An integrator of laser cells needs a six-axis robot arm with a fibre-fed laser hardening head. Its customers are press-tool shops and contract hardeners, who harden wear edges of dies and moulds about 1 mm deep without a furnace. The head draws an even, rectangular spot along the edge and reports the steel's temperature. Two stations stand round the robot, in a cabin with fume, dust and oil mist.

The arm bolts to the cell's floor plate: four M16 on a 335 mm square, and two 12 mm pins 260 mm apart, 170 mm off centre. Other tools share its tool face: 62 mm spigot 5 mm high, 50 mm bore, eight M4 and one 4 mm pin on a 56 mm circle. The fibre has a QBH plug and a stiff 26 mm conduit. Fitters must change the encoder battery with every lead connected.

The maker is a machine builder with three-axis mills and no means of grinding gear teeth.

| Target | Value |
|---|---|
| Volume | 100 a year |
| Payload, head included | 24 kg, centre of mass up to 100 mm ahead of the tool face |
| Reach, swivel axis to wrist centre | 1,730 mm |
| Swivel | full turn, at least 170°/s |
| Repeatability | ±0.1 mm |
| Mass with head | at most 310 kg |
| Base over its sockets, plugs off | at most 450 x 600 mm |
| Supply | 200 V three-phase, 2 kW mean |
| Free height, head to steel | at least 120 mm |
| Temperature signal | 0 to 10 V, for 900 to 1,400 °C |
| Protection | IP54 |
| Price aim, without laser and cabinet | €60,000 |

# The design

## What 24 kg at full reach asks

Shoulder offset 150 mm, lower arm 760 mm, elbow rise 200 mm and forearm 795 mm give the reach: 150 + 760 + √(200² + 795²) = 1,730 mm. The tool face lies 100 mm past the wrist centre, so the payload's centre of mass lies 200 mm past it.

- Shoulder: 24 × 9.81 × 1.78 m = 419 N m for the payload. The links add about 630 N m by estimate.
- Elbow: 24 × 9.81 × 1.02 m = 240 N m, and about 130 N m for the links.
- Wrist bend and roll: 24 × 9.81 × 0.2 m = 47 N m.

## Layouts weighed

| Choice | Alternative | Why it loses |
|---|---|---|
| Shoulder drive carries all the weight | Counterweight | 1,050 N m at 0.4 m asks for 268 kg; the whole robot may weigh 310 kg |
| Swivel motor on the turret, beside a hollow axis | Motor beside the base | Beside the base's cone a 130 mm motor reaches 274 mm from the axis; with 188 mm of foot on the other side that is 462 mm, and 450 mm is allowed; over a corner of the foot it would cover an anchor bolt |
| Wrist motors in the forearm, with belts | Motors behind the elbow, nested drive tubes | Two 4 mm tubes with 1 mm gaps round a 50 mm passage need a 70 mm bore; the roll reducer has 58 mm |
| Fibre outside the arm | Fibre through the wrist | The stiff conduit would turn a right angle within 100 mm and twist with two axes |
| Lower arm cast in iron | Milled from aluminium plate | Its envelope, 967 x 234 x 136 mm, is 83 kg of plate, mostly turned to chips, which works against the price aim |

## Six axes and their drives

| Axis | Motor | Total ratio | Load, N m | Rated / peak, N m | Speed |
|---|---|---|---|---|---|
| J1 swivel | 3 kW | 142 | inertia | 980 / 2,450 | 197°/s |
| J2 shoulder | 3 kW | 146 | about 1,050 | 1,175 / 3,062 | 190°/s |
| J3 elbow | 1.3 kW | 126 | about 370 | 412 / 1,029 | 210°/s |
| J4 roll | 400 W | 86 | 47 | 80 / 160 | 410°/s |
| J5 bend | 400 W | 80 | 47 | 60 / 96 | 410°/s |
| J6 turn | 400 W | 55 | about 6, with the head | 30.4 / 60 | 620°/s |

J2 and J3 are the tight ones. J2 gives 9.5 N m × 145.6 × 0.85 = 1,176 N m, 12% over its load; J3's 412 N m is 11% over. J1 to J3 use bought cycloidal reducers, whose main bearings carry the joints. J4 to J6 use strain wave units; those of J4 and J6 are hollow.

Gear teeth can't be ground here, so the six made spur gears all run ahead of a reducer. On J1, 0.16 mm of backlash at 93 mm radius, divided by 36.75, leaves 0.08 mm at full reach. Behind the reducer it would be 3 mm. The gears are finish-hobbed in 42CrMo4 that is already tempered, then nitrided, so no quench follows the last cut.

## A full turn with a hard stop

A fixed stop would cost part of the turn. A dog under the turret therefore pushes a swinging lever at the rear of the base, which meets a urethane buffer about 2° past either end. The drive's peak puts 2,450 N m / 0.144 m = 17 kN on the dog. The lever is mild steel, so that in a crash it bends first and is renewed: it gives way at 20 × 28² / 4 mm³ × 235 MPa / 47 mm = 20 kN, and the dog bears 28 kN. The lever's bar must yield below 335 MPa, which S235 alone doesn't promise.

## Castings: iron below, aluminium above

Base and lower arm are cast iron and the turret is ductile iron. Their stiffness counts. Base and turret don't load J2, and the lower arm's heaviest end lies on J2's axis. Elbow, forearm and wrist are A356, because every kilogram there loads J2 and the mass limit.

The lower arm is a hollow beam with 10 mm walls. If J2's whole peak acted at the upper window, the stress would be 3,062 N m × 54 mm / 4.0 × 10⁶ mm⁴ = 41 MPa. Grey iron of 200 MPa tensile strength endures about 90 MPa in reversed bending, so strength doesn't set its size.

A hundred a year pays for patterns but not for permanent moulds. Sand casting asks for draft, mostly 1.5°, 3 mm of stock on machined faces, and inside radii of 3 to 5 mm.

A three-axis chamfer can't follow some curved edges of the large castings. Left square under the paint they could cut hands, so they are filed blunt before painting, which adds handwork to each casting.

| Pieces | Material | Process |
|---|---|---|
| Base, lower arm; turret | cast iron; ductile iron | sand cast, milled |
| Elbow, forearm, wrist body | A356 | sand cast, milled; forearm root turned |
| Gears, shafts, tool flange | 42CrMo4 | turned; gears hobbed |
| Pulleys | 7075-T6 | turned, grooved on the mill |
| Base covers, connector plate | DC01 sheet | laser-cut |
| Head housing, lens cells | 6061-T6 | milled |
| Head adapter, nozzle | 6061-T6 | turned |
| Head covers, brackets, carrier mast | 5052-H32 | laser-cut, some bent or milled |
| Elbow cable cover, clamps | PA12 | powder printed |
| Roll-axis liner, harness guards | acetal | turned; milled |
| Gaskets, cable insert, tube plug | NBR | laser-cut |

## The head

A 75 mm lens collimates the fibre's light. Two lens arrays make the rectangle, and a 300 mm lens focuses it. That focal length puts the work about 145 mm under the lowest fitting. A dichroic mirror sends the steel's glow to an InGaAs photodiode behind a 1.5 to 1.6 µm filter.

Six air jets blow across the beam under the nozzle, and purge air keeps fume off the cover glass. A water channel crosses the housing beside the exit aperture. Each joint from the tool face to the housing has one round fit and one diamond pin, so the head returns to its place.

## Cables, fibre and hoses

The main harness rises through the J1 tube, 52 mm in bore, climbs the outside of the lower arm and enters the elbow under a cover. The wrist motors have a harness of their own, with plugs under that cover, so the forearm can be exchanged. A fixed acetal tube with a 50 mm bore keeps cables off the spinning J4 shaft.

Open at its upper end, the J1 tube would let dust and oil mist into the base. A split rubber plug closes it round the harness's two bundles. It is cut 1 mm over the bore, which takes 3.1 mm off its girth and shuts its two slits of 0.4 mm; sealant fills the gaps round and between the wires. The harness twists below the plug, by half a turn either way over about 400 mm.

The fieldbus cable enters by the base's user socket and rises with the harness. In a conduit outside, its slack for the full turn would lie on the floor beside the foot, where a fitter could trip over it. Its signal beside the motor wires is to be tested.

Coolant and air run in a 54 mm carrier outside, with a sprung loop. The fibre glides through a guide and hangs from the cabin's balancer.

## Assembly and service

1. Build the centre gear and cable tube into the turret, add the J1 reducer, and bolt the turret to the base from below.
2. Fit the J2 reducer and both main motors, then hoist on the lower arm.
3. Add the elbow with its J3 drive, then the J4 reducer and forearm.
4. Set the wrist between the forearm's cheeks; fit motors, belts and lastly the wrist pulleys.
5. Lay in the harnesses. The cable insert, the elbow's cover and its user plate are open from the side, so finished harnesses are laid into their small holes. Wrap the tube plug round the main harness, work sealant between the wires, and press the plug into the J1 tube.
6. Close the covers, bolt on the closed head from behind, and thread in the carrier.

The encoder battery faces a window in the connector plate, behind a small cover.

## Check against the brief

| Target | Verdict |
|---|---|
| 100 a year | Met: no piece needs a permanent mould |
| 24 kg, 100 mm ahead | To be tested; by estimate J2 and J3 each have about a tenth in hand, so the links are to be weighed |
| Reach | Met, 1,730 mm |
| Full turn | To be tested in the cell: the arm turns ±180°, but fibre and hoses need slack at both ends |
| 170°/s | Met, 197°/s at 4,675 motor rpm, of 5,000 allowed |
| ±0.1 mm | To be tested, with each point approached from one side; from the other, J1's gears add 0.08 mm, and each arcminute of lost motion in its reducer 0.5 mm |
| 310 kg | Met by estimate, 276 kg; to be weighed |
| Base 450 x 600 mm | Met, 388 x 542 mm |
| Floor plate and tool face | Met: 335 mm square, pins 260 mm apart and 170 mm off centre; spigot 62 x 5 mm, bore 50 mm, eight M4 and a 4 mm pin on 56 mm |
| 200 V, 2 kW mean | 200 V met; mean power to be tested, since fast moves draw more for a moment |
| 120 mm free height | Met, about 145 mm: 294 mm from the lens's flat face to the focus, less 149 mm to the lowest fitting |
| Even spot, 1 mm depth, temperature signal | To be tested, with the distance from the fibre's end to the collimating lens |
| IP54 | To be tested: the J1 tube is closed by its plug, whose 3.1 mm of squeeze in girth shuts 0.8 mm of slits; the harness's twist below the plug, and the whole robot's protection, aren't proven. The covers of base floor, junction box, battery, spare socket place, elbow and head have no gaskets; each needs one, or sealant |
| Battery change | Met, with every lead connected |
| €60,000 | Not costed; sand castings, bought reducers and laser-cut covers serve it, but makers' prices must be added up before release |

Trade-offs that stay:

- The head counts within the 24 kg. A further 24 kg on top of it would overload J3.
- J2's full peak is for emergency stops. The controller starts and stops it with 2,200 N m at most, to spare J1's main bearing.
- With this head, carrier and fibre keep J4 to J6 short of their own ranges. The cell's soft limits are to be worked out from their slack.
- J6's belt also feels J5's turn, which the controller must correct.
- The turret is thick under the J1 motor and may hold a shrinkage void. First castings are to be sectioned, and a chill or feeder added there if they show one.

design.py (build123d, millimetres) builds the pieces and their assembly, and ends with product, the parts list, where each made piece names the folder of its shop programs. Its other words: bodies: what moves as one, the first standing still; joins: how the copies of a body hold; joints: a tree, each at 0 in the pose drawn; stops: copies that meet at the end of a range; couples: gears, screws, belts and cables; followers: pushed along until they touch; cables: drawn only; order: each copy with the way it comes from, and how far; show: about six seconds of the product at work; stands: false if it is held, hung or bolted down; mounted: what a wall, door or bench holds; pushed: stays until it is moved on; yearly: how many are made in a year; spec: the ratings, loads, sizes and flows of such a product; drives: what moves each axis; tools: tool points with their payload; harnesses: wires and cables with their ends, holds and runs, cut to length. Part 1 of 5:

FILE: design.py
"""Six-axis robot arm, 24 kg payload and 1730 mm reach, with a fibre-fed laser hardening head."""

import math
from functools import cache
from typing import NamedTuple

from build123d import *

# Each link is drawn with the arm at home: X forward, Y to the robot's left, Z up.

X, Y, Z = Vector(1, 0, 0), Vector(0, 1, 0), Vector(0, 0, 1)
PITCH = {3: 0.5, 4: 0.7, 5: 0.8, 6: 1, 8: 1.25, 10: 1.5, 12: 1.75, 16: 2}  # ISO 261, coarse


# ---------------------------------------------------------------- kinds of feature
class Holes(NamedTuple):
    """A pattern of like holes: their mouths, and the way out of the metal."""
    name: str
    at: list
    up: Vector
    d: float
    depth: float
    kind: str = "drill"  # drill, tap or ream
    blind: bool = False
    sink: float = 0  # countersink diameter
    fine: float = 0  # the pitch of a fine thread

    @property
    def pitch(self):
        return (self.fine or PITCH[self.d]) if self.kind == "tap" else 0

    @property
    def drill(self):
        return self.d - ((0.25 if self.d > 13 else 0.2) if self.kind == "ream" else self.pitch)

    @property
    def drilled(self):
        """Depth of the drill's full diameter."""
        return self.depth + self.blind * (1 if self.kind == "ream" else 2 * self.pitch)


class Cut(NamedTuple):
    """A milled face, seat or pocket: all above its floor goes. cored: how far in from its rim there is metal to remove."""
    name: str
    floor: Sketch
    up: Vector
    height: float
    cored: float = 0
    lead: float = 0  # depth of a round seat's lead-in
    stock: float = 0  # what another cut takes off above its mouth

    @property
    def mouth(self):
        """Middle and radius of a round seat, where it meets the finished face."""
        rim = self.floor.edges()[0]
        return rim.arc_center + self.up * (self.height - self.stock), rim.radius


class Round(NamedTuple):
    """A turned shape along Z: outside and bore as steps (diameter, from, to)."""
    outside: list
    bore: list = []
    edge: float = 0.5  # lead-in chamfer


class Gear(NamedTuple):
    module: float
    teeth: int
    start: float
    end: float
    backlash: float = 0.08

    @property
    def tip(self):
        return self.module * (self.teeth + 2)


class Motor(NamedTuple):
    """An AC servo with brake and encoder: flange face at z = 0, shaft toward +z."""
    square: float
    pilot: float
    circle: float
    screw: float
    flange: float
    stator: float
    brake: float
    encoder: float
    cap: float
    shaft: float
    reach: float
    spigot: float
    plug: float  # the size of its sealed power socket; 0 for a motor that lives under a cover

    @property
    def length(self):
        return self.stator + self.brake + self.encoder


class Cycloid(NamedTuple):
    """A cycloidal reducer: the case's seat at z = 0, its output face toward +z."""
    rim: float
    pilot: float
    sunk: float
    flange: float
    height: float
    circle: float
    count: int
    screw: float
    output: float
    out_circle: float
    out_angles: tuple
    out_screw: float
    bore: float


class Bulkhead(NamedTuple):
    """A rectangular socket: its place on the plate, the length of its cut-out, and the contacts in each row."""
    at: tuple
    long: float
    contacts: int

    @property
    def screws(self):
        return self.long + 14


def facing(at, up):
    across = Y if abs(up.X) > 0.9 else X
    return Plane(origin=at, x_dir=across - up * across.dot(up), z_dir=up)


def stand(at, up, turn=0):
    """The place of a round piece whose own Z points along up."""
    return Location(facing(at, up)) * Rot(0, 0, turn)


def polar(r, degrees):
    return r * math.cos(math.radians(degrees)), r * math.sin(math.radians(degrees))


def ring(at, up, circle, count, start=0):
    """Points on a bolt circle; count may be a list of angles."""
    angles = [360 * k / count for k in range(count)] if isinstance(count, int) else count
    return [facing(at, up).from_local_coords(polar(circle / 2, start + a)) for a in angles]


def shifted(points, by):
    return [Vector(p) + by for p in points]


def side(y):
    """The plane at that Y, for outlines in X and Z."""
    return Plane.XZ.offset(-y)


def level(z):
    return Plane.XY.offset(z)


def front(x):
    """The plane at that X, for outlines in Y and Z."""
    return Plane.YZ.offset(x)


def outline(corners, plane=Plane.XY, grow=0):
    """A sketch through corners (u, v, radius), counter-clockwise; grow moves its edges outward."""
    points, runs = [Vector(c[0], c[1]) for c in corners], []
    for k, corner in enumerate(points):
        a, b = (corner - points[k - 1]).normalized(), (points[(k + 1) % len(points)] - corner).normalized()
        turn = math.atan2(a.cross(b).Z, a.dot(b))
        out, left = (a + b).normalized().cross(Z), math.copysign(1, turn)
        corner, r = corner + out * grow / math.cos(turn / 2), max(corners[k][2] + left * grow, 0) * bool(corners[k][2])
        leg = r * abs(math.tan(turn / 2))
        runs.append([corner - a * leg, corner - out * left * r * (1 / math.cos(turn / 2) - 1), corner + b * leg] if r else [corner])
    with BuildSketch(plane) as sketch:
        with BuildLine():
            for run, following in zip(runs, runs[1:] + runs[:1]):
                if len(run) > 1:
                    ThreePointArc(*run)
                if (following[0] - run[-1]).length > 1e-6:
                    Line(run[-1], following[0])
        make_face()
    return sketch.sketch


def box(u0, u1, v0, v1, radius=0):
    return [(u0, v0, radius), (u1, v0, radius), (u1, v1, radius), (u0, v1, radius)]


def around(at, size, radius=0):
    return box(at[0] - size[0] / 2, at[0] + size[0] / 2, at[1] - size[1] / 2, at[1] + size[1] / 2, radius)


def corners_of(at, size):
    return sorted({(u, v) for u, v, r in around(at, size)})


def both(half):
    """An outline that is symmetric about v, from its right half, bottom to top."""
    return half + [(-u, v, r) for u, v, r in reversed(half)]


def disc(at, up, d):
    with BuildSketch(facing(at, up)) as sketch:
        Circle(d / 2)
    return sketch.sketch


def seat(name, at, up, d, height, core=0, lead=0, stock=0):
    return Cut(name, disc(at, up, d), up, height, core and (d - core) / 2, lead, stock)


def tapped(name, at, up, size, depth, blind=True, fine=0):
    return Holes(name, at, up, size, depth, "tap", blind, fine=fine)


def passing(name, at, up, size, depth, sunk=False):
    """Clearance holes to ISO 273, countersunk for ISO 10642 if sunk."""
    return Holes(name, at, up, {3: 3.4, 4: 4.5, 5: 5.5, 6: 6.6, 8: 9, 10: 11, 12: 13.5, 16: 18}[size], depth, sink=sunk * round(2.24 * size + 0.05, 1))


# ---------------------------------------------------------------- axes
SHOULDER_X, SHOULDER_Z, ARM_LENGTH, ELBOW_RISE, FOREARM_LENGTH, FLANGE_X = 150, 505, 760, 200, 795, 100
POSE = {"J1": -27, "J2": -18, "J3": -41, "J4": -138, "J5": 34, "J6": 120}
RANGE = {"J1": (-180, 180), "J2": (-105, 155), "J3": (-86, 160), "J4": (-200, 200), "J5": (-150, 150), "J6": (-455, 455)}  # J3 against the lower arm
HEAD_TILT = 45
STOCK, DRAFT, BLEND, SMALL_BLEND = 3, 1.5, 5, 3  # machining stock, draft and inside radii of the castings
FIT, PRESS = 0.04, 0.02  # what comes off each pilot and spigot, and off the seat of a pressed bearing ring
LEAD_ANGLE, RING_LEAD, LEAD, SHORT_LEAD = 30, 2, 1, 0.6  # lead-ins of the milled bores: for O-rings, for seals and pilots, and in shallow seats

# ---------------------------------------------------------------- bought drives
LARGE = Motor(130, 110, 145, 8, 12, 112, 38, 30, 76, 24, 55, 6, 23)  # J1, J2: 3 kW
MEDIUM = Motor(100, 95, 115, 6, 10, 92, 32, 26, 66, 24, 45, 3, 23)  # J3: 1.3 kW
SMALL = Motor(60, 50, 70, 5, 6, 62, 24, 18, 56, 14, 20, 3, 0)  # J5, J6: 400 W
SEALED = SMALL._replace(plug=17)  # J4: the same, in the open
KEY = {24: (8, 15), 14: (5, 9)}  # DIN 6885: width, and its back from the axis
KEYWAY_PLAY = 0.07  # DIN 6885's sliding fit, D10: a hub goes on without blows, and its end screw clamps it
J1_UNIT = Cycloid(250, 199, 13, 26, 60, 226, 12, 10, 150, 118, tuple(range(0, 360, 40)), 12, 66)
J2_UNIT = Cycloid(221, 186, 20, 25, 60, 204, 16, 10, 160, 136, tuple(a + b for a in (90, 210, 330) for b in range(-45, 46, 15)), 10, 42)
J3_UNIT = Cycloid(159, 134, 18, 22, 47, 147, 16, 6, 118, 96, tuple(a + b for a in (90, 210, 330) for b in (-24, 0, 24)), 10, 42)
SUN_D, SUN_WIDE, SUN_SHANK, J1_SUN_D, SUN_CIRCLE = 21, 12, 14, 84, 98

# ---------------------------------------------------------------- base
FOOT, FOOT_HIGH, ANCHOR_SQUARE, PIN_SPAN, PIN_OFFSET, PAD_WIDE, PAD_REACH = 375, 25, 335, 260, 170, 60, 200
BASE_TOP, BASE_LOW_R, BASE_TOP_R, BASE_WALL, BASE_CEILING, BASE_BOSS = 248, 150, 121, 18, 208, 200
BASE_RIB, RIB_WIDE = [(110, 10, 0), (206, 10, 0), (154, 125, 200), (139, 216, 8), (110, 226, 0)], 30
BOX_REAR, BOX_FRONT, BOX_WIDE, BOX_TOP, BOX_WALL = -316, -182, 292, 135, 16
TOWER, TOWER_TOP = box(-296, -232, -100, 100, 10), 200  # junction box on the cable box
TOWER_ROOM = box(-284, -244, -80, 80, 8)
J1_SEAT = 288  # the turret's underside
J1_FOOT = J1_SEAT - J1_UNIT.height
SHEET, THIN_SHEET, GASKET, GASKET_SQUEEZED = 3, 2, 1, 0.85
FLOOR_COVER_D, FLOOR_COVER_Z = 296, 10
ANCHORS = passing("anchor holes", [(x * ANCHOR_SQUARE / 2, y * ANCHOR_SQUARE / 2, FOOT_HIGH - 2) for x in (-1, 1) for y in (-1, 1)], Z, 16, FOOT_HIGH - 2)
J1_OUT = passing("J1 carrier screws", ring((0, 0, BASE_BOSS), -Z, J1_UNIT.out_circle, J1_UNIT.out_angles), -Z, 12, J1_FOOT - BASE_BOSS)
J1_WASHER = (13, 24, 2.5)  # ISO 7089: 72 kN of preload press the iron with 230 MPa
J1_SPOTS = [seat("carrier spot face", at, -Z, 26, STOCK) for at in J1_OUT.at]
# J1's grease goes in by a gallery under the reducer, rises through it and leaves by the turret's deck; the same port drains it
J1_SEAL, GALLERY_D, GALLERY_Z, INLET_Z, INLET_R, INLET_WAY = (60, 75, 8), 86, 214, 220, 126, Vector(polar(1, -100))
J1_SEAL_Z = GALLERY_Z - J1_SEAL[2]
J1_INLET = tapped("J1 grease inlet", [INLET_WAY * INLET_R + Z * INLET_Z], INLET_WAY, 12, 14, False)
J1_GREASE_WAY = Holes("J1 grease way", J1_INLET.at, INLET_WAY, J1_INLET.drill, INLET_R - GALLERY_D / 2 + 1)
PLATE_TAPS = tapped("connector plate", [(BOX_REAR, y, z) for y in (-135, 0, 135) for z in (9, 126)], -X, 5, 12)
LID_TAPS = tapped("junction lid", [(x, y, TOWER_TOP) for x in (-282, -246) for y in (-88, 88)], Z, 4, 10)
FLOOR_TAPS = tapped("floor cover", ring((0, 0, FLOOR_COVER_Z), -Z, 282, 6, 30), -Z, 5, 9)
PLATE_FACE, PLATE_SPLIT = box(BOX_REAR - 21, BOX_REAR, -160, 160, 10.3), 100  # milled from below and from above
BOX_FLOOR = BOX_WALL + 2
BOX_ANCHOR, BOX_EARTH = Vector(-162, 0, BOX_FLOOR), Vector(-262, 24, BOX_FLOOR)
BOX_HOLES = [holes for at, d in ((BOX_ANCHOR, 4), (BOX_EARTH, 5)) for holes in (passing("way for the tap", [at - Z * BOX_FLOOR], -Z, d, 8), tapped("box floor", [at - Z * 10], -Z, d, 10, False))]
# J1's hard stop: 2 degrees past each end of the full turn, the turret's dog lays a lever on a urethane buffer, which bears the drive's peak (17 kN at the dog).
# In a crash at speed the mild steel lever bends over the buffer at 20 kN, under the 28 kN that the dog bears and with 75 MPa in the rib, and is renewed:
# over 13 degrees, buffer and lever take 550 J and the brake 390 J
STOP_X, STOP_Z, STOP_THICK, STOP_HALF, STOP_LONG, STOP_SWING, STOP_PLAY = -140, 160, 20, 14, 127, 16.5, 0.3
STOP_PIVOT, STOP_PIVOT_LONG, STOP_BUFFER, STOP_BUFFER_UP = 16, 45, (40, 12, 8), 60
STOP_RIBS, STOP_RIB_TOP, STOP_GAP = box(-192, -80, -84, 84, 9), 232, 31
STOP_LEVER = both([(STOP_HALF, -STOP_HALF, 13), (STOP_HALF, STOP_LONG, 3)])
STOP_EYE = seat("eye", (0, 0, 0), Z, STOP_PIVOT + 0.1, STOP_THICK)
STOP_HOLE = Holes("stop pivot", [(STOP_X, 0, STOP_Z)], -X, STOP_PIVOT, 28, "ream")
PIVOT_TAP = tapped("end screw", [(0, 0, STOP_THICK + STOP_PLAY)], Z, 8, 12, False)
STOP_SEAT = Vector(0, 0, STOP_Z) + Vector(0, STOP_HALF + STOP_BUFFER[1], STOP_BUFFER_UP).rotate(Axis.X, -STOP_SWING)
STOP_FLANK = [(STOP_GAP - 2, BOX_TOP - 14, BLEND), (STOP_GAP, STOP_SEAT.Z - (STOP_SEAT.Y - STOP_GAP) / math.tan(math.radians(STOP_SWING)), 20),
              (STOP_SEAT.Y + 30 * math.tan(math.radians(STOP_SWING)), STOP_SEAT.Z + 30, 0)]
STOP_TAPS = [tapped("stop buffer", [(STOP_X - STOP_THICK / 2, s * STOP_SEAT.Y, STOP_SEAT.Z)], Vector(0, *polar(1, 90 + s * (90 - STOP_SWING))), STOP_BUFFER[2], 12) for s in (-1, 1)]
BASE_WORK = [
    Cut("foot", outline(box(BOX_REAR - 20, 220, -220, 205, 11), level(0)), -Z, STOCK),
    seat("floor cover recess", (0, 0, FLOOR_COVER_Z), -Z, FLOOR_COVER_D + 2, FLOOR_COVER_Z, 250),
    seat("top", (0, 0, BASE_TOP), Z, 250, STOCK, 190),
    seat("case recess", (0, 0, J1_FOOT + 4), Z, J1_UNIT.pilot + 5, 16, 56),
    seat("carrier pilot", (0, 0, J1_FOOT), Z, J1_UNIT.output, 4, 56, LEAD),
    seat("grease gallery", (0, 0, GALLERY_Z), Z, GALLERY_D, J1_FOOT - GALLERY_Z, 56),
    seat("seal seat", (0, 0, J1_SEAL_Z), Z, *J1_SEAL[1:], 56, LEAD),
    seat("tube bore", (0, 0, BASE_BOSS - 4), Z, 66, J1_SEAL_Z - BASE_BOSS + 4, 56),
    Cut("lid face", outline(TOWER, level(TOWER_TOP), 4), Z, STOCK),
    Cut("front datum", outline(box(PAD_REACH, PAD_REACH + 24, -45, 45, 11), level(0)), Z, FOOT_HIGH),
    Cut("side datum", outline(box(-45, 45, -PAD_REACH - 24, -PAD_REACH, 11), level(0)), Z, FOOT_HIGH),
    *[seat("anchor spot face", p, Z, 32, 2) for p in ANCHORS.at],
    Cut("plate face", outline(PLATE_FACE, level(PLATE_SPLIT)), -Z, PLATE_SPLIT), Cut("plate face, top", outline(PLATE_FACE, level(PLATE_SPLIT)), Z, BOX_TOP - PLATE_SPLIT),
    ANCHORS, Holes("locating pins", [(x * PIN_SPAN / 2, PIN_OFFSET, 0) for x in (-1, 1)], -Z, 12, FOOT_HIGH, "ream"),
    Cut("stop pad", outline(box(STOP_X - 24, STOP_X, -28, 28, 11), level(STOP_Z - 17)), Z, 36),
    J1_OUT, *J1_SPOTS, J1_GREASE_WAY, J1_INLET, PLATE_TAPS, LID_TAPS, FLOOR_TAPS, STOP_HOLE, *STOP_TAPS, *BOX_HOLES]

# connector plate, seen along X
PLATE_X, CONNECTOR_PLATE = BOX_REAR - GASKET_SQUEEZED - SHEET, box(2 - BOX_WIDE / 2, BOX_WIDE / 2 - 2, 1, BOX_TOP - 1, 5)
BOX_MOUTH = box(BOX_WALL + 2 - BOX_WIDE / 2, BOX_WIDE / 2 - BOX_WALL - 2, BOX_WALL + 2, BOX_TOP - BOX_WALL - 1, 10)
POWER_SOCKET, SIGNAL_SOCKET = Bulkhead((58, 68), 76, 10), Bulkhead((106, 68), 48, 6)
BASE_USER_SOCKET, BASE_AIR, SPARE_AIR, EARTH = (4, 45), (12, 98), (-116, 109), (-14, 82)
SOCKET_WIDE, SOCKET_DEEP, CONTACT_ROWS, CONTACT_PITCH, CONTACT_ROOM = 26, 16, 4, (6, 7), 4.2  # each crimped contact has a cavity of its own
USER_SOCKET_D, USER_SCREWS, AIR_PORT_D = 24, 35, 12.5
# The battery board stays on the plate, with its cell turned outward to a window: the cell is changed with every lead in place
BATTERY_WINDOW = box(-112, -44, 20, 58, 3)
BATTERY_COVER = [(-128, 14, 3), (-27, 14, 3), (-27, 64, 3), (-96, 64, 5), (-96, 97, 3), (-139, 97, 3), (-139, 25, 3)]
BATTERY_TAPS = tapped("battery cover", [(PLATE_X, y, z) for y, z in ((-33, 22), (-33, 57), (-123, 28), (-103, 90))], -X, 3, SHEET, False)
OPTION_WINDOW, OPTION_COVER = box(-76, -38, 88, 106, 3), box(-88, -26, 70, 112, 3)  # blanks the place for a further socket
OPTION_TAPS = tapped("option cover", [(PLATE_X, y, z) for y in (-83, -31) for z in (77, 106)], -X, 3, SHEET, False)
BOARD_AT, BOARD_SIZE, BOARD_HOLES, BOARD_THICK, STANDOFF, LONG_STANDOFF, STANDOFF_D = (-78, 54), (92, 64), (84, 28), 1.6, 8, 20, 4.2
CELL_HOLDER, SIGNAL_HEADER, ENCODER_HEADERS = (0, -15), (34, 0), [(x, y) for y in (24, 10) for x in (-26, -4, 18)]

# ---------------------------------------------------------------- turret
J1_PINION, J1_WHEEL = Gear(1.5, 32, 0, 17), Gear(1.5, 124, 8, 23)
J1_MOTOR_ANGLE, J1_PAD, J1_PINION_Z, J1_WHEEL_Z, GEAR_ROOM_TOP = 160, 395, 315, 308, 334
J1_MOTOR = polar(J1_WHEEL.module * (J1_WHEEL.teeth + J1_PINION.teeth) / 2, J1_MOTOR_ANGLE)
SKIRT_Z, SKIRT_TOP, DECK_TOP = 292, 318, 347
SKIRT = [(156, -95, 60), (92, -166, 60), (-85, -166, 90), (-192, -40, 70), (-192, 116, 30), (-60, 168, 120), (156, 168, 32)]
DECK = [(132, -84, 50), (80, -154, 50), (-76, -154, 80), (-150, -60, 60), (-150, 70, 50), (-50, 138, 90), (70, 138, 70), (132, 70, 50)]
DRUM_R, CHEEK, GUSSET_Y = 118, 30, 96
DRUM_FRONT, DRUM_BACK, DRUM_TOP = SHOULDER_X + DRUM_R, SHOULDER_X - DRUM_R, SHOULDER_Z + DRUM_R
NECK = [(46, 292, 0), (177, 292, 0), (177, 346, 40), (DRUM_FRONT, 465, DRUM_R), (DRUM_FRONT, DRUM_TOP, DRUM_R - 1), (DRUM_BACK, DRUM_TOP, DRUM_R - 1),
        (DRUM_BACK, 470, 100), (46, 420, 60)]
GUSSET_BACK = [(20, 280, 0), (150, 280, 0), (150, 340, 24), (240, 462, 90), (252, 520, 0), (252, 640, 0), (20, 640, 0)]
GUSSET_EDGE = [(GUSSET_Y - 1, 280, 0), (120, 280, 0), (120, 640, 0), (CHEEK, 640, 0), (CHEEK, 496, 30), (GUSSET_Y - 5, 412, 30)]
J2_SEAT, J2_PAD, J2_MOTOR_TURN = -24, 22, 35
TURRET_CLAMP, TURRET_CLAMP_Z = (20, -92), 358
BUFFER_AT = (126, -72, 356)  # the lower arm meets it just past the forward end of J2
J1_CASE = tapped("J1 case screws", ring((0, 0, J1_SEAT), -Z, J1_UNIT.circle, J1_UNIT.count), -Z, 10, 17)
J1_MOTOR_TAPS = tapped("J1 motor", ring((*J1_MOTOR, J1_PAD), Z, LARGE.circle, 4, 45), Z, 8, 16)
J2_CASE = tapped("J2 case screws", ring((SHOULDER_X, J2_SEAT, SHOULDER_Z), -Y, J2_UNIT.circle, J2_UNIT.count), -Y, J2_UNIT.screw, 18)
J2_MOTOR_TAPS = tapped("J2 motor", ring((SHOULDER_X, J2_PAD, SHOULDER_Z), -Y, LARGE.circle, 4, 45 + J2_MOTOR_TURN), Y, 8, 16)
CLAMP_SCREWS, CLAMP_LONG, CLAMP_HIGH, CLAMP_SEAT, HARNESS_D, SLEEVE_D = 38, 20, 30, 12, 19, 16
TURRET_CLAMP_TAPS = tapped("harness clamp", ring((*TURRET_CLAMP, TURRET_CLAMP_Z), Z, CLAMP_SCREWS, 2), Z, 5, 12)
BUFFER_TAP = tapped("J2 buffer", [BUFFER_AT], Z, 6, 12)
ANCHOR_TAP = tapped("tie anchor", [(-12, 90, DECK_TOP)], Z, 4, 7.5)
PEDESTAL_Y = J1_MOTOR[1] + 70
PEDESTAL_TAP = tapped("tie anchor", [Vector(J1_MOTOR[0] - 20, PEDESTAL_Y, SKIRT_Z + 5) + Vector(0, *polar(86, 90 + DRAFT))], Vector(0, *polar(1, DRAFT)), 4, 7.5)
DOG_AT, DOG_SQUARE, DOG_HIGH = Vector(144, 0, SKIRT_Z + 2), 24, 28  # meets the base's stop lever
DOG = Round([(32, -DOG_HIGH, 0), (22.06, 0, 30)], [], 1)  # its shank is pressed in
ZERO_PLATE, ZERO_PLATE_AT = (18, 20), Vector(112, SKIRT[-1][1], SKIRT_Z) + Vector(0, *polar(11, 90 + DRAFT))  # J1's zero mark
J1_GREASE = tapped("J1 grease outlet", [(20, 80, DECK_TOP)], Z, 10, DECK_TOP - GEAR_ROOM_TOP, False)
J2_GREASE = tapped("J2 grease inlet", ring((SHOULDER_X, J2_PAD, SHOULDER_Z), -Y, 146, [90 + J2_MOTOR_TURN]), Y, 10, 26, False)
LIFTING_SEATS = [(124, 122, 338), (-10, -138, 349), (-140, -58, 349)]  # for eye bolts DIN 580 M12: a collar of 30, and 54 free for the ring to turn
LIFTING_TAPS = [tapped("lifting eye", [(x, y, SKIRT_Z)], -Z, 12, z + 2 * STOCK - SKIRT_Z, False) for x, y, z in LIFTING_SEATS]
LIFTING_SPOTS = [seat("lifting eye seat", at, Z, 38, 2 * STOCK) for at in LIFTING_SEATS]
SHIPPING_TAPS = tapped("shipping bracket", [(x, -CHEEK, 382) for x in (76, 132)], -Y, 12, 2 * CHEEK, False)
TURRET_WORK = [
    seat("case face", (0, 0, J1_SEAT), -Z, J1_UNIT.rim + 6, STOCK, 184),
    seat("case pilot", (0, 0, J1_SEAT + 14), -Z, J1_UNIT.pilot, 14, 184, RING_LEAD),
    seat("gear room", (0, 0, GEAR_ROOM_TOP), -Z, 194, 32, 184),
    seat("gear room ceiling", (0, 0, GEAR_ROOM_TOP), -Z, 190, STOCK, 50),
    seat("tube seat", (0, 0, DECK_TOP + 1), -Z, 62, 14, 50, LEAD),
    seat("dog face", DOG_AT, -Z, 34, 2), seat("dog seat", DOG_AT + Z * 31, -Z, 22, 31, lead=LEAD),
    Cut("J1 motor pad", outline(box(J1_MOTOR[0] - 74, J1_MOTOR[0] + 74, J1_MOTOR[1] - 74, J1_MOTOR[1] + 74, 11), level(J1_PAD)), Z, STOCK),
    seat("J1 motor pilot", (*J1_MOTOR, J1_PAD - 8), Z, LARGE.pilot, 8, 46, LEAD),
    seat("pinion room", (*J1_MOTOR, J1_PINION_Z - 2), Z, 58, 74, 0),
    seat("J2 case recess", (SHOULDER_X, J2_SEAT, SHOULDER_Z), -Y, J2_UNIT.rim + 5, 7, 172),
    seat("J2 case pilot", (SHOULDER_X, J2_SEAT + 21, SHOULDER_Z), -Y, J2_UNIT.pilot, 21, 100, RING_LEAD),
    seat("J2 motor face", (SHOULDER_X, J2_PAD, SHOULDER_Z), Y, 176, 9, 100),
    seat("J2 motor pilot", (SHOULDER_X, J2_PAD + STOCK + 1, SHOULDER_Z), -Y, LARGE.pilot, 29, 100),
    seat("J2 motor pilot's mouth", (SHOULDER_X, J2_PAD - 8, SHOULDER_Z), Y, LARGE.pilot, 8, lead=LEAD),
    J1_CASE, J1_MOTOR_TAPS, J2_CASE, J2_MOTOR_TAPS, TURRET_CLAMP_TAPS, BUFFER_TAP, ANCHOR_TAP, PEDESTAL_TAP, J1_GREASE, J2_GREASE, *LIFTING_TAPS, *LIFTING_SPOTS, SHIPPING_TAPS]
TUBE_Z = 206
CABLE_TUBE = Round([(60, 0, 103), (57, 103, 105), (60, 105, 125), (65, 125, 128), (62.09, 128, 142)], [(52, 0, 142)], 0.8)
# The plug closes the tube round the harness. It is cut over the bore's size, which shuts its slits, and lies where the harness still runs straight
TUBE_PLUG_D, TUBE_PLUG_THICK, TUBE_PLUG_Z = CABLE_TUBE.bore[0][0] + 1, 8, 332
TUBE_WAYS = {"arm": (0, -8, SLEEVE_D), "deck": (0, 14, 11)}  # X, Y and bore in the plug
CENTRE_GEAR = Round([(112, 0, 8), (J1_WHEEL.tip, 8, 23), (84, 23, 25)], [(78 - PRESS, 0, 23), (74, 23, 25)])
CENTRE_HOLES = passing("sun screws", ring((0, 0, 23), Z, SUN_CIRCLE, 6), Z, 5, 23, True)
J1_PINION_BLANK = Round([(J1_PINION.tip, 0, 17), (40, 17, 73)], [(32, 0, 12), (24, 12, 73)])
INPUT_LONG = 64
INPUT_SHAFT = Round([(38, 0, INPUT_LONG)], [(24, 0, INPUT_LONG)])

# ---------------------------------------------------------------- lower arm
# rows: height over J2, outer Y, inner Y, half of the width along X
ARM_ROWS = [(10, -110, -42, 100), (80, -137, -39, 85), (130, -141, -40, 67), (220, -142, -44, 60), (370, -143, -44, 57), (430, -145, -58, 56),
            (500, -151, -78, 55), (600, -153, -79, 54), (680, -150, -80, 63), (750, -134, -83, 78)]
STOP_LUG, ZERO_LUG = (box(-22, 12, 140, 168, 6), -50, 28), (box(-46, -16, 604, 632, 6), -96, 32)  # for J2's hard stop and J3's zero mark: outline, Y of the root, height
ARM_CORNER, ARM_WALL, ARM_ROOM, ARM_WINDOWS, ARM_WINDOW_D = 20, 10, (128, 660), (203, 564), 50  # wall and hollow
LOW_HUB_R, LOW_HUB_IN, LOW_HUB_OUT, TOP_HUB_R, TOP_HUB_IN, TOP_HUB_OUT = 117, -36, -118, 90, -78, -137
LOW_HUB = [(0, LOW_HUB_OUT - 2 * STOCK), (LOW_HUB_R - 11, LOW_HUB_OUT - 1, 14), (LOW_HUB_R, LOW_HUB_IN - 32, 60), (LOW_HUB_R, LOW_HUB_IN, 3), (0, LOW_HUB_IN)]
TOP_HUB = [(0, TOP_HUB_OUT - 2 * STOCK), (TOP_HUB_R - 4, TOP_HUB_OUT - 1, 14), (TOP_HUB_R, TOP_HUB_IN, 3), (0, TOP_HUB_IN)]
J3_SEAT, J3_PAD = -66, 30
J2_FACE, J3_FACE = J2_SEAT - J2_UNIT.height, J3_SEAT - J3_UNIT.height
GUARDS, GUARD_LONG, GUARD_WIDE, GUARD_SCREWS = [(0, -146, 185), (0, -158, 525)], 100, 60, (38, 70)
J2_OUT = passing("J2 output screws", ring((0, LOW_HUB_OUT, 0), -Y, J2_UNIT.out_circle, J2_UNIT.out_angles), -Y, 10, J2_FACE - LOW_HUB_OUT)
J3_OUT = passing("J3 output screws", ring((0, TOP_HUB_OUT, ARM_LENGTH), -Y, J3_UNIT.out_circle, J3_UNIT.out_angles), -Y, 10, J3_FACE - TOP_HUB_OUT)
GUARD_SPOTS = [(u * GUARD_SCREWS[0] / 2, v * GUARD_SCREWS[1] / 2) for u in (-1, 1) for v in (-1, 1)]
GUARD_TAPS = tapped("harness guards", [Vector(at) + (u, 0, v) for at in GUARDS for u, v in GUARD_SPOTS], -Y, 5, 9)
GUARD, GUARD_HIGH, GUARD_EDGE = box(-GUARD_WIDE / 2, GUARD_WIDE / 2, -GUARD_LONG / 2, GUARD_LONG / 2, 10), SLEEVE_D + 11, 5
GUARD_WORK = [Cut("channel", outline(box(-SLEEVE_D / 2, SLEEVE_D / 2, -GUARD_LONG / 2 - 9, GUARD_LONG / 2 + 9, 7), level(SLEEVE_D)), -Z, SLEEVE_D),
              Cut("relief behind the grip", outline(box(-11, 11, -GUARD_LONG / 2 - 9, GUARD_LONG / 2 - 20, 7), level(SLEEVE_D + 5)), -Z, SLEEVE_D + 5),
              passing("screws", [(u, v, 0) for u, v in GUARD_SPOTS], -Z, 5, CLAMP_SEAT),
              *[seat("counterbore", (u, v, CLAMP_SEAT), Z, 10, GUARD_HIGH - CLAMP_SEAT) for u, v in GUARD_SPOTS]]
ARM_GREASE = [tapped("J2 grease outlet", [(0, LOW_HUB_OUT, -28)], -Y, 10, J2_OUT.depth, False),
              tapped("J3 grease outlet", [(0, TOP_HUB_OUT, ARM_LENGTH + 24)], -Y, 10, J3_OUT.depth, False)]
ARM_TOOLING = passing("tooling holes", [(0, at[1], z) for at, z in zip(GUARDS, ARM_WINDOWS)], -Y, 6, 20)  # under the guards
ARM_EARTH = tapped("earth", [(0, LOW_HUB_OUT, 24)], -Y, 5, 10)
ARM_WORK = [
    seat("J2 case room", (0, J2_SEAT - 37, 0), Y, J2_UNIT.rim + 3, 26, 182, SHORT_LEAD, 1),
    seat("J2 body room", (0, J2_FACE + 4, 0), Y, J2_UNIT.pilot + 6, 20, 150),
    seat("J2 output pilot", (0, J2_FACE, 0), Y, J2_UNIT.output, 7, lead=LEAD, stock=STOCK),
    seat("J3 case room", (0, J3_SEAT - 31, ARM_LENGTH), Y, J3_UNIT.rim + 6, 20, 134, SHORT_LEAD, 1),
    seat("J3 body room", (0, J3_FACE + 4, ARM_LENGTH), Y, J3_UNIT.pilot + 6, 13, 108),
    seat("J3 output pilot", (0, J3_FACE, ARM_LENGTH), Y, J3_UNIT.output, 7, lead=LEAD, stock=STOCK),
    seat("J2 screw face", (0, LOW_HUB_OUT, 0), -Y, 160, 22),
    seat("J3 screw face", (0, TOP_HUB_OUT, ARM_LENGTH), -Y, 120, 14),
    *[Cut("guard pad", outline(box(-36, 36, z - 56, z + 56, 11), side(y)), -Y, STOCK) for x, y, z in GUARDS],
    J2_OUT, J3_OUT, GUARD_TAPS, ARM_TOOLING, ARM_EARTH, *ARM_GREASE]

# ---------------------------------------------------------------- elbow
ELBOW_R, ELBOW_IN, ELBOW_OUT, BARREL_R, BARREL_REAR, BARREL_FRONT, COVER_Y = 94, -72, 52, 77, 130, 282, -80
ELBOW_NECK = [(0, 0, 0), (58, -68, 0), (276, 124, 20), (276, 170, 0), (136, 170, 0), (136, 134, 10), (84, 90, 40), (0, 90, 0)]
ELBOW_ROOM = [(106, 16, 14), (218, 112, 14), (128, 112, 14), (106, 92, 14)]  # junction room under the barrel
USER_PLATE = [(94, -12, 10), (246, 121, 8), (122, 121, 10), (94, 96, 10)]
SIDE_BOX = [(138, 68, 18), (200, 68, 30), (268, 128, 30), (268, 250, 26), (138, 250, 26)]
ELBOW_USER_SOCKET, ELBOW_AIR, ELBOW_GROMMET = (166, 92), (122, 58), (125, 96)  # X, Z on the user plate
J4_PINION, J4_WHEEL = Gear(1.25, 44, 21, 33, 0.05), Gear(1.25, 76, 0, 10, 0.05)  # ahead of the reducer
J4_OFFSET = J4_WHEEL.module * (J4_WHEEL.teeth + J4_PINION.teeth) / 2
J4_GEAR_X, J4_SHAFT_X, PASSAGE = 146, 131, 58
# the hollow strain wave unit of J4, from the barrel's face
J4_RATIO, J4_PILOT, J4_PILOT_LONG, J4_RIM, J4_OUT_D, J4_OUT_FACE, J4_OUT_CIRCLE, J4_IN_CIRCLE = 50, 130, 16, 14, 105, 18, 70, 77
J4_UNIT_CASE = Round([(120, -56, -J4_PILOT_LONG), (J4_PILOT - FIT, -J4_PILOT_LONG, 0), (2 * BARREL_R, 0, J4_RIM)], [(86.1, -56, -20), (J4_OUT_D + 0.1, -20, J4_RIM)], 1)
J4_UNIT_OUTPUT = Round([(J4_OUT_D - FIT, -19.9, J4_OUT_FACE)], [(PASSAGE, -19.9, J4_OUT_FACE)])
J4_UNIT_INPUT = Round([(86, -57, -20)], [(65, -57, -53), (PASSAGE, -53, -20)])
J4_OUT_TAPS = tapped("forearm", ring((0, 0, J4_OUT_FACE), Z, J4_OUT_CIRCLE, 12, 15), Z, 6, 15, False)
J4_IN_TAPS = tapped("J4 shaft", ring((0, 0, J4_UNIT_INPUT.outside[0][1]), Z, J4_IN_CIRCLE, 6), -Z, 4, 8, False)
MAST_X, MAST_Z = 190, 282  # the pad for the carrier's mast
J3_CASE = tapped("J3 case screws", ring((0, J3_SEAT, 0), -Y, J3_UNIT.circle, J3_UNIT.count), -Y, 6, 15)
J3_MOTOR_TAPS = tapped("J3 motor", ring((0, J3_PAD, 0), Y, MEDIUM.circle, 4, 45), Y, 6, 12)
J3_GREASE = tapped("J3 grease inlet", [(0, J3_PAD, 58)], Y, 10, 18, False)
J4_GREASE = tapped("J4 grease ports", [(x, 0, MAST_Z) for x in (203, 244)], Z, 10, 22, False)
J4_CASE = tapped("J4 case screws", ring((BARREL_FRONT, 0, ELBOW_RISE), X, 142, 12, 15), X, 5, 13)
J4_MOTOR_TAPS = tapped("J4 motor", ring((BARREL_REAR, J4_OFFSET, ELBOW_RISE), X, SMALL.circle, 4, 45), -X, 5, 9.5)
J4_PLATE_SQUARE, J4_PLATE_THICK, J4_PLATE_PILOT = 64, 6, 60
LINER_ANGLES = [75, 180, 285]
LOBE_Y, LOBE_HALF = 30, 38  # round the J4 pinion
LOBE_TAPS = [tapped("tie anchor", [Vector(152, LOBE_Y, ELBOW_RISE + s * LOBE_HALF) + Vector(0, *polar(64, -s * DRAFT))], Vector(0, *polar(1, s * (90 - DRAFT))), 4, 7.5) for s in (1, -1)]
SIDE_PAD = Vector(232, BARREL_R + 1, ELBOW_RISE)  # for the user's equipment
SIDE_PAD_TAPS = tapped("side pad", ring(SIDE_PAD, Y, 40, 2, 90), Y, 6, 9)
LINER_TAPS = tapped("J4 liner", ring((BARREL_REAR, 0, ELBOW_RISE), X, 97, LINER_ANGLES), -X, 4, 8)
USER_TAPS = tapped("user plate", [(x, ELBOW_OUT, z) for x, z in ((100, 14), (224, 114), (100, 92))], Y, 4, 9)
DOME_TAPS = tapped("cable cover", [(x, COVER_Y, z) for x, z in ((144.5, 140), (176, 74.5), (218, 92.5), (261.5, 150), (255.5, 237.5), (150.5, 237.5))], -Y, 4, 9)
MAST_TAPS = tapped("carrier mast", [(MAST_X + x, y, MAST_Z) for x in (-6, 32) for y in (-20, 20)], Z, 6, 14)
TOOLING_PLUGS = [tapped("tooling plug", [(x, s * (ELBOW_OUT - 2), z)], Y * s, 12, 10, False) for x, s, z in ((114, -1, 44), (232, 1, 129))]
ELBOW_TOOLING = [passing("lifting hole", [(54, 24, -95)], Y, 8, 24), *[Holes("tooling hole", p.at, p.up, p.drill, depth) for p, depth in zip(TOOLING_PLUGS, (10, 84))]]
ELBOW_WORK = [
    seat("J3 case recess", (0, J3_SEAT, 0), -Y, J3_UNIT.rim + 3, 7, 120),
    seat("J3 case pilot", (0, J3_SEAT + 19, 0), -Y, J3_UNIT.pilot, 19, 120, RING_LEAD),
    Cut("cover face", outline(SIDE_BOX, side(COVER_Y), 5), -Y, STOCK),
    seat("J3 motor face", (0, J3_PAD, 0), Y, 146, 24, 84),
    seat("J3 motor pilot", (0, J3_PAD - 19, 0), Y, MEDIUM.pilot, 19, 84, SHORT_LEAD),
    Cut("user plate face", outline(USER_PLATE, side(ELBOW_OUT), 0.5), Y, STOCK + 2),
    seat("barrel face", (BARREL_FRONT, 0, ELBOW_RISE), X, 2 * BARREL_R + 6, STOCK, 118),
    seat("J4 case pilot", (BARREL_FRONT - J4_PILOT_LONG - 1, 0, ELBOW_RISE), X, J4_PILOT, J4_PILOT_LONG + 1, 118, LEAD),
    Cut("rear face", outline(box(-84, 120, ELBOW_RISE - 62, ELBOW_RISE + 84, 11), front(BARREL_REAR)), -X, STOCK + 1),
    seat("bearing seat", (J4_SHAFT_X + 10, 0, ELBOW_RISE), -X, 85 - PRESS, 11, 64, LEAD),
    seat("tail bore", (J4_SHAFT_X + 14, 0, ELBOW_RISE), -X, 81, 4, 64),
    seat("motor plate pilot", (BARREL_REAR + 4, J4_OFFSET, ELBOW_RISE), -X, J4_PLATE_PILOT, 4, lead=SHORT_LEAD),
    seat("pinion room", (BARREL_REAR + 30, J4_OFFSET, ELBOW_RISE), -X, J4_PINION.tip + 2, 26),
    Cut("mast pad", outline(box(132, 270, MAST_Z, MAST_Z + 15, 7.3), side(-32)), Y, 64),
    J3_CASE, J3_MOTOR_TAPS, J3_GREASE, J4_GREASE, J4_CASE, J4_MOTOR_TAPS, LINER_TAPS, USER_TAPS, DOME_TAPS, MAST_TAPS, *LOBE_TAPS, SIDE_PAD_TAPS, *ELBOW_TOOLING, *TOOLING_PLUGS]
DOME_HIGH, DOME_WALL, DOME_RIM, DOME_ROUND, DOME_WELL = 32, 3, 5, 12, 8.5
SNOUT_AT, SNOUT_WAY, SNOUT_LONG = Vector(168, -100, 100), Vector(-5, -6, -1.5).normalized(), 38
DOME_EXIT, WRIST_BUNDLE_D, HEAD_BUNDLE_D = (138, -90.5, 200), 8, 4
J4_PINION_BLANK = Round([(32, 4, J4_PINION.start), (J4_PINION.tip, J4_PINION.start, J4_PINION.end)], [(SMALL.shaft, 4, J4_PINION.start), (22, J4_PINION.start, J4_PINION.end)])
J4_PLATE = Round([(88, 0, J4_PLATE_THICK), (J4_PLATE_PILOT - FIT, J4_PLATE_THICK, J4_PLATE_THICK + 3.5)], [(SMALL.pilot, 0, J4_PLATE_THICK + 3.5)])
J4_PLATE_HOLES = passing("motor screws", ring((0, 0, 0), Z, SMALL.circle, 4, 45), -Z, 5, J4_PLATE_THICK)
J4_GEAR = Round([(J4_WHEEL.tip, 0, 10)], [(64.94, 0, 10)], 0.3)  # shrunk on the J4 shaft
J4_SHAFT = Round([(65 + PRESS, 0, 25), (68, 25, 88), (86, 88, 94), (65 - FIT, 94, 97)], [(PASSAGE, 0, 97)], 0.3)
J4_SHAFT_HOLES = passing("screws", ring((0, 0, 94), Z, J4_IN_CIRCLE, 6), Z, 4, 6)
INSERT_D, INSERT_THICK, INSERT_SEAT, LINER_FLANGE, CLEAR_BORE = 58, 5, -4, 8, 50  # the insert is squeezed by a fifth
J4_LINER = Round([(108, -LINER_FLANGE, 0), (56, 0, 196)], [(INSERT_D + 0.4, -LINER_FLANGE, INSERT_SEAT), (CLEAR_BORE, INSERT_SEAT, 196)], 1.2)  # its mouth is eased for the cables
LINER_WORK = [Cut("flat", outline(box(42, 68, -47, 47, 11), level(0)), -Z, LINER_FLANGE), passing("screws", ring((0, 0, -LINER_FLANGE), Z, 97, LINER_ANGLES), -Z, 4, LINER_FLANGE)]
J4_WAYS = {"wrist": (-13, 0, WRIST_BUNDLE_D), "head": (8, 0, HEAD_BUNDLE_D)}  # Y, Z and bore in the cable insert

# ---------------------------------------------------------------- forearm
TIP_R, FOREARM_HALF, POCKET_Y, FORK_Y, J5_PAD, RIM = 59, 87, 73, 67, -66, 10  # belt rooms and fork
FOREARM_SIDE = [(334, -24, 22), (384, -24, 30), (424, 8, 80), (520, 8, 200), (FOREARM_LENGTH + TIP_R, -75, TIP_R - 1), (FOREARM_LENGTH + TIP_R, 47, TIP_R - 1), (530, 120, 250), (362, 120, 26), (334, 92, 26)]
CHIN, CHIN_HALF, ROOT_R = [(334, -62, 4), (348, -62, 12), (404, -6, 0), (334, -6, 0)], 64, 61
CHANNEL_X, CHANNEL_HALF, CHANNEL_TOP, FORK_X = 356, 58, 32, 592
MOTOR_ROOM, MOTOR_ROOM_HALF = [(348, 41, 8), (582, 41, 8), (582, 98, 8), (528, 111, 100), (366, 111, 14), (348, 92, 14)], 55
J5_MOTOR_X, J6_MOTOR_X, WRIST_MOTOR_Z, PLATE_Y, PLATE_THICK = 500, 400, 76, 66, 6
PLATE_SPOTS = [(-42, -16), (42, -16), (42, 15)]
FOREARM_GROMMET = (450, -30)  # X, Y in the motor room's floor
COVER_THICK, SIDE_INSET = 3, 2.3
COVER_SPOTS = [(341, 20), (345, 92), (440, 112.5), (560, 105.5), (640, 87.5), (720, 69.5), (800, 51), (846.5, 0), (800, -51.5), (720, -34), (640, -14), (560, 5.5), (470, 15.5), (372, -16.5)]
BELT_Y, BELT_WIDE, BELT_THICK, BELT_PITCH = 75.5, 9, 1.7, 5  # HTD 5M
MOTOR_TEETH, J5_TEETH, J6_TEETH, GROOVE_D, GROOVE_DEEP = 30, 30, 24, 3.3, 2.1
ROOT_X, ROOT_WALL, ROOT_ROOM, J5_SEAT, J5_PILOT = BARREL_FRONT + J4_OUT_FACE, 18, 86, 36, 34
ROOT_BORE = [(J4_OUT_D, -3, 0), (PASSAGE, 0, ROOT_WALL + STOCK)]  # from the J4 unit's output face
ROOT_SEAT = (ROOT_ROOM - 3, ROOT_WALL, ROOT_WALL + 4)  # the face under the screws' heads
ROOT_FACE = ROOT_X + ROOT_BORE[0][1]
J4_OUT = passing("J4 output screws", ring((ROOT_X, 0, 0), X, J4_OUT_CIRCLE, range(135, 406, 30)), -X, 6, ROOT_WALL)  # those that a key reaches along the channel
J5_OUT = passing("J5 output screws", ring((FOREARM_LENGTH, -POCKET_Y, 0), -Y, 56, 8), -Y, 5, POCKET_Y + J5_PAD, True)
KEEPER_TAPS = tapped("bearing keepers", ring((FOREARM_LENGTH, POCKET_Y, 0), Y, 71, 3, 60), Y, 4, POCKET_Y - FORK_Y, False)
FORK_ANCHOR = Vector(580, CHANNEL_HALF, 10)
FORK_SLOPE = math.degrees(math.atan2(FOREARM_SIDE[5][1] - FOREARM_SIDE[6][1], FOREARM_SIDE[5][0] - FOREARM_SIDE[6][0]))
FORK_TOP = Plane(Pos(FOREARM_SIDE[6][0], 0, FOREARM_SIDE[6][1]) * Rot(0, -FORK_SLOPE, 0))
FORK_SPOT_D, FORK_SPOT_DEEP = 13, 3  # level spot faces in the sloping top, for the screws' heads
FORK_TAPS = [tapped("equipment screw", [top.from_local_coords((102, s * 63)) - Z * FORK_SPOT_DEEP], Z, 6, 10) for s in (-1, 1) for top in [Plane(FORK_TOP.location * Rot(-s * DRAFT, 0, 0))]]
FORK_SPOTS = [seat("spot face", tap.at[0], Z, FORK_SPOT_D, 2 * FORK_SPOT_DEEP) for tap in FORK_TAPS]
COVER_TAPS = {s: tapped("side cover", [(x, s * FOREARM_HALF, z) for x, z in COVER_SPOTS], Y * s, 4, 10) for s in (-1, 1)}
DRIVE_X = {-1: J5_MOTOR_X, 1: J6_MOTOR_X}
MOTOR_WINDOWS = [box(x - 35, x + 35, WRIST_MOTOR_Z - 33, WRIST_MOTOR_Z + 31.5, 7) for x in DRIVE_X.values()]
MOTOR_PLATE_TAPS = {s: tapped("motor plate", [(x + u, s * PLATE_Y, WRIST_MOTOR_Z + v) for u, v in PLATE_SPOTS], Y * s, 4, PLATE_Y - MOTOR_ROOM_HALF, False) for s, x in DRIVE_X.items()}
MOTOR_PLATE = [(-51, -30, 7), (51, -30, 7), (51, 23, 7), (24, 29, 20), (-30, 29, 7), (-51, 8, 7)]

FOREARM_WORK = [
    *[Cut("cover face", outline(FOREARM_SIDE, side(s * FOREARM_HALF), 1), Y * s, STOCK, 16) for s in (-1, 1)],
    *[Cut("motor plate seat", outline([(x + u * 1.04, WRIST_MOTOR_Z + v, r) for u, v, r in MOTOR_PLATE], side(s * PLATE_Y), 1), Y * s, FOREARM_HALF - PLATE_Y) for s, x in DRIVE_X.items()],
    seat("J5 bearing seat", (FOREARM_LENGTH, FORK_Y - 1, 0), Y, 65 - PRESS, 7, lead=SHORT_LEAD),
    seat("J5 housing seat", (FOREARM_LENGTH, J5_PAD + STOCK + 1, 0), -Y, J5_SEAT, 11, lead=SHORT_LEAD),
    *[Cut("J5 pad", outline(box(FOREARM_LENGTH - 50, FOREARM_LENGTH + 50, J5_PAD, J5_PAD + 24, 11), level(-s)), Z * s, 38) for s in (-1, 1)],
    Holes("grommet hole", [(*FOREARM_GROMMET, CHANNEL_TOP)], -Z, 16, 10),
    tapped("tie anchor", [FORK_ANCHOR + Y * (POCKET_Y - CHANNEL_HALF)], Y, 4, POCKET_Y - CHANNEL_HALF, False),
    *FORK_SPOTS, *FORK_TAPS, J4_OUT, J5_OUT, KEEPER_TAPS, *COVER_TAPS.values(), *MOTOR_PLATE_TAPS.values()]
MOTOR_PLATE_WORK = [seat("motor pilot", (0, 0, 0), Z, SMALL.pilot, PLATE_THICK, 46), tapped("motor screws", ring((0, 0, PLATE_THICK), Z, SMALL.circle, 4, 45), Z, 5, PLATE_THICK, False)]


def pulley_d(teeth):
    return round(teeth * BELT_PITCH / math.pi - 1.14, 1)


def wrist_pulley(teeth):
    return Round([(pulley_d(teeth), 0, 10), (pulley_d(teeth) + 4, 10, 11)], [(27, 0, 8), (10, 8, 11)], 0.3)


# pulleys: z = 0 at the belt's inner edge. A flange on the motor's pulley guides that edge, and one on the wrist's pulley the other
MOTOR_PULLEY = Round([(26, -5.5, -1), (pulley_d(MOTOR_TEETH) + 3, -1, 0), (pulley_d(MOTOR_TEETH), 0, 10)], [(14, -5.5, 10)], 0.3)
PULLEY_SET_SCREW = tapped("set screw", [(0, 13, -3)], Y, 3, 6.5, False)
J5_PULLEY, J6_PULLEY, PULLEY_CIRCLE = wrist_pulley(J5_TEETH), wrist_pulley(J6_TEETH), 19
PULLEY_HOLES = passing("screws", ring((0, 0, 11), Z, PULLEY_CIRCLE, 4), Z, 3, 3, True)
# The housing of the J5 pulley's bearings. Its spigot centres the J5 unit in the fork, and holds a lip seal on the wave generator's hub
J5_SEAL, J5_SEAL_Z, J5_BEARINGS_Z, SPACER_LONG = (18, 24, 3), -18, (-16.5, -2.5), 8
J5_SPACER_Z = J5_BEARINGS_Z[1] - SPACER_LONG
J5_HOUSING = Round([(J5_PILOT - FIT, -21, -9.5), (J5_SEAT + 0.06, -9.5, -2.5), (42, -2.5, -1), (26, -1, 3.5)],
                   [(J5_SEAL[1], -21, J5_SEAL_Z), (22 - PRESS / 2, J5_SEAL_Z, J5_SPACER_Z), (20, J5_SPACER_Z, J5_BEARINGS_Z[1]), (22 - PRESS / 2, J5_BEARINGS_Z[1], 3.5)], 0.3)
J5_SHAFT = Round([(10, -25, 3.5), (12.5, 3.5, 4.5), (26, 4.5, 8), (10 - FIT, 8, 10.5)], [(4.5, -25, 6.5), (7.5, 6.5, 10.5)], 0.3)
J5_SOCKET = 8  # across the flats of the wave generator's hub
J5_FLATS = J5_SOCKET - 0.1  # the shaft slides in, and its screw clamps the hub against the bearings
J5_SHAFT_FLATS = [Cut("drive flat", outline(box(-12, 12, s * (J5_FLATS / 2 + 5) - 5, s * (J5_FLATS / 2 + 5) + 5, 4), level(-18)), -Z, 7) for s in (-1, 1)]
J5_SHAFT_TAPS = tapped("pulley", ring((0, 0, 8), Z, PULLEY_CIRCLE, 4), Z, 3, 3.5, False)

# ---------------------------------------------------------------- wrist
WRIST_D, WRIST_REAR, WRIST_FRONT, WRIST_FLOOR, LUG_CIRCLE, LUG_D = 128, 40, 65, 49, 132, 14
J5_EAR_R, J5_EAR_Y, J6_EAR_R, J6_EAR_Y, EAR_GAP = 47, -36, 30, 64, 26
J6_PINION, J6_WHEEL = Gear(1, 28, 42.5, 49.5, 0.04), Gear(1, 64, 0, 6, 0.04)  # ahead of the reducer
SIDE_SHAFT_Y = J6_WHEEL.module * (J6_WHEEL.teeth + J6_PINION.teeth) / 2
MITRE_MODULE, MITRE_TEETH, MITRE_NOSE, MITRE_HEEL, MITRE_BACK, MITRE_PIN = 1, 22, 8, 12.2, 17, 14  # 23.4 over the tips, which pass the bore of 24
SIDE_SHAFT_X, SIDE_BEARINGS_X, RING_GEAR_X, KEEPER_SCREWS, J6_SEAL = 9, (25, 41), 52, 40, (55, 63, 5)
# the flat, hollow strain wave unit of J6, from the shoulder in the wrist's nose
J6_RATIO, J6_UNIT_X, J6_RIM, J6_RIM_LONG, J6_CIRCLE, J6_OUT_CIRCLE = 30, 78, 112, 18, 104, 75
J6_UNIT_CASE = Round([(J6_RIM - FIT, -J6_RIM_LONG, 0), (96, 0, 12)], [(80.1, -J6_RIM_LONG, -0.1), (88.1, -0.1, 12)], 0.3)
J6_UNIT_OUTPUT = Round([(88, 0, 13.5)], [(64, 0, 13.5)], 0.3)  # through its bore, a tube backs the wave generator while the ring gear is pressed in
J6_UNIT_INPUT = Round([(80, -J6_RIM_LONG, -0.1)], [(61, -J6_RIM_LONG, -7.5), (56, -7.5, -0.1)], 0.3)
J6_CASE_HOLES = passing("screws", ring((0, 0, 4 - J6_RIM_LONG), Z, J6_CIRCLE, 12, 15), -Z, 3, J6_RIM_LONG - 4)
J6_OUT_TAPS = tapped("tool flange", ring((0, 0, 13.5), Z, J6_OUT_CIRCLE, 12), Z, 4, 11, False)
J5_CASE = tapped("J5 case screws", ring((0, J5_EAR_Y, 0), -Y, 81, 8, 22.5), -Y, 4, 11, False)
TRUNNION_TAPS = tapped("trunnion", ring((0, J6_EAR_Y, 0), Y, 39, [60, 135, 225, 300]), Y, 4, 12)
NOSE_TAPS = tapped("nose", ring((WRIST_FRONT, 0, 0), X, LUG_CIRCLE, 4, 45), X, 5, 12)
SIDE_KEEPERS = tapped("bearing keeper", ring((WRIST_FLOOR, SIDE_SHAFT_Y, 0), X, KEEPER_SCREWS, 2, 90), X, 4, 8)
GREASE_PORTS = [((x, y, s * z), Z * s, depth) for x, y, z, depth in ((54, 0, WRIST_D / 2, 23), (0, 44, J6_EAR_R, 17)) for s in (-1, 1)]  # in and out: gear room, mitres
WRIST_GREASE = [tapped("grease port", [at], up, 6, 9, False) for at, up, depth in GREASE_PORTS]
GREASE_WAYS = [Holes("grease way", [at], up, WRIST_GREASE[0].drill, depth) for at, up, depth in GREASE_PORTS]
EAR_TAP = tapped("tie anchor", [(22, EAR_GAP, 0)], -Y, 4, 8.5, False)
EAR_WAY = passing("way for the tap", [(22, J5_EAR_Y, 0)], -Y, 8, -J5_EAR_Y - EAR_GAP)
WRIST_WORK = [
    seat("front", (WRIST_FRONT, 0, 0), X, 154, STOCK, 44),
    seat("J6 case pilot", (J6_UNIT_X - J6_RIM_LONG - 0.5, 0, 0), X, J6_RIM, 5.5, 44, SHORT_LEAD),
    seat("gear room", (WRIST_FLOOR, 0, 0), X, 84, 11, 44),
    Cut("pinion room", outline([(24, -25.5, 6), (53, -25.5, 6), (61.5, -8, 12), (61.5, 8, 12), (53, 25.5, 6), (24, 25.5, 6)], front(WRIST_FLOOR)), X, 16),
    seat("seal seat", (WRIST_FLOOR - J6_SEAL[2], 0, 0), X, *J6_SEAL[1:], 44, LEAD),
    seat("passage", (WRIST_REAR, 0, 0), X, 57, 4, 44),
    seat("side shaft seat", (SIDE_BEARINGS_X[0], SIDE_SHAFT_Y, 0), X, 26 - PRESS / 2, WRIST_FLOOR - SIDE_BEARINGS_X[0], lead=SHORT_LEAD),
    seat("mitre room", (4, SIDE_SHAFT_Y, 0), X, 24, SIDE_BEARINGS_X[0] - 4),
    seat("J5 case face", (0, J5_EAR_Y, 0), -Y, 92, 30),
    seat("J5 case pilot", (0, J5_EAR_Y + 2.5, 0), -Y, 60, 2.5, lead=SHORT_LEAD),
    seat("trunnion face", (0, J6_EAR_Y, 0), Y, 58, STOCK),
    seat("trunnion pilot", (0, 33, 0), Y, 30, 31, lead=SHORT_LEAD),
    J5_CASE, TRUNNION_TAPS, NOSE_TAPS, SIDE_KEEPERS, *GREASE_WAYS, *WRIST_GREASE, EAR_WAY, EAR_TAP]
NOSE = Round([(LUG_CIRCLE + LUG_D + 2, 0, 15), (116, 15, 26)], [(J6_RIM, 0, J6_UNIT_X - WRIST_FRONT), (96.4, J6_UNIT_X - WRIST_FRONT, 26)])
J6_CASE = tapped("J6 case screws", ring((0, 0, J6_UNIT_X - WRIST_FRONT), Z, J6_CIRCLE, 12, 15), -Z, 3, 8)
NOSE_HOLES = passing("screws", ring((0, 0, 15), Z, LUG_CIRCLE, 4, 45), Z, 5, 15)
TOOL_FLANGE = Round([(55, -58, -11.5), (64 - FIT, -11.5, -8.5), (100, -8.5, -5), (62 - FIT, -5, 0)], [(50, -58, 0)], 0.3)
TOOL_CIRCLE = 56
TOOL_TAPS = tapped("tool screws", ring((0, 0, 0), Z, TOOL_CIRCLE, 8, 22.5), Z, 4, 8)
TOOL_PIN = Holes("tool pin", ring((0, 0, 0), Z, TOOL_CIRCLE, [90]), Z, 4, 6, "ream", True)
J6_OUT = passing("J6 output screws", ring((0, 0, -5), Z, J6_OUT_CIRCLE, 12), Z, 4, 3.5, True)
RING_GEAR = Round([(J6_WHEEL.tip, 0, 6), (61.04, 6, 18.5)], [(56, 0, 18.5)], 0.3)  # its spigot is pressed into the wave generator
SIDE_SHAFT = Round([(8, 0, MITRE_BACK - SIDE_SHAFT_X), (10, MITRE_BACK - SIDE_SHAFT_X, 40), (13, 40, J6_PINION.start), (J6_PINION.tip, J6_PINION.start, J6_PINION.end)], [], 0.3)
KEEPER = [(-15, -24, 3), (5, -24, 3), (5, -11, 1), (-11, -11, 10.5), (-11, 11, 10.5), (5, 11, 1), (5, 24, 3), (-15, 24, 3)]  # a fork over the side bearing's outer ring
SIDE_SHAFT_PIN = Holes("cross pin", [(4, 0, MITRE_PIN - SIDE_SHAFT_X)], X, 3, 8)
SPACER = Round([(13, 0, SPACER_LONG)], [(10.1, 0, SPACER_LONG)], 0.3)
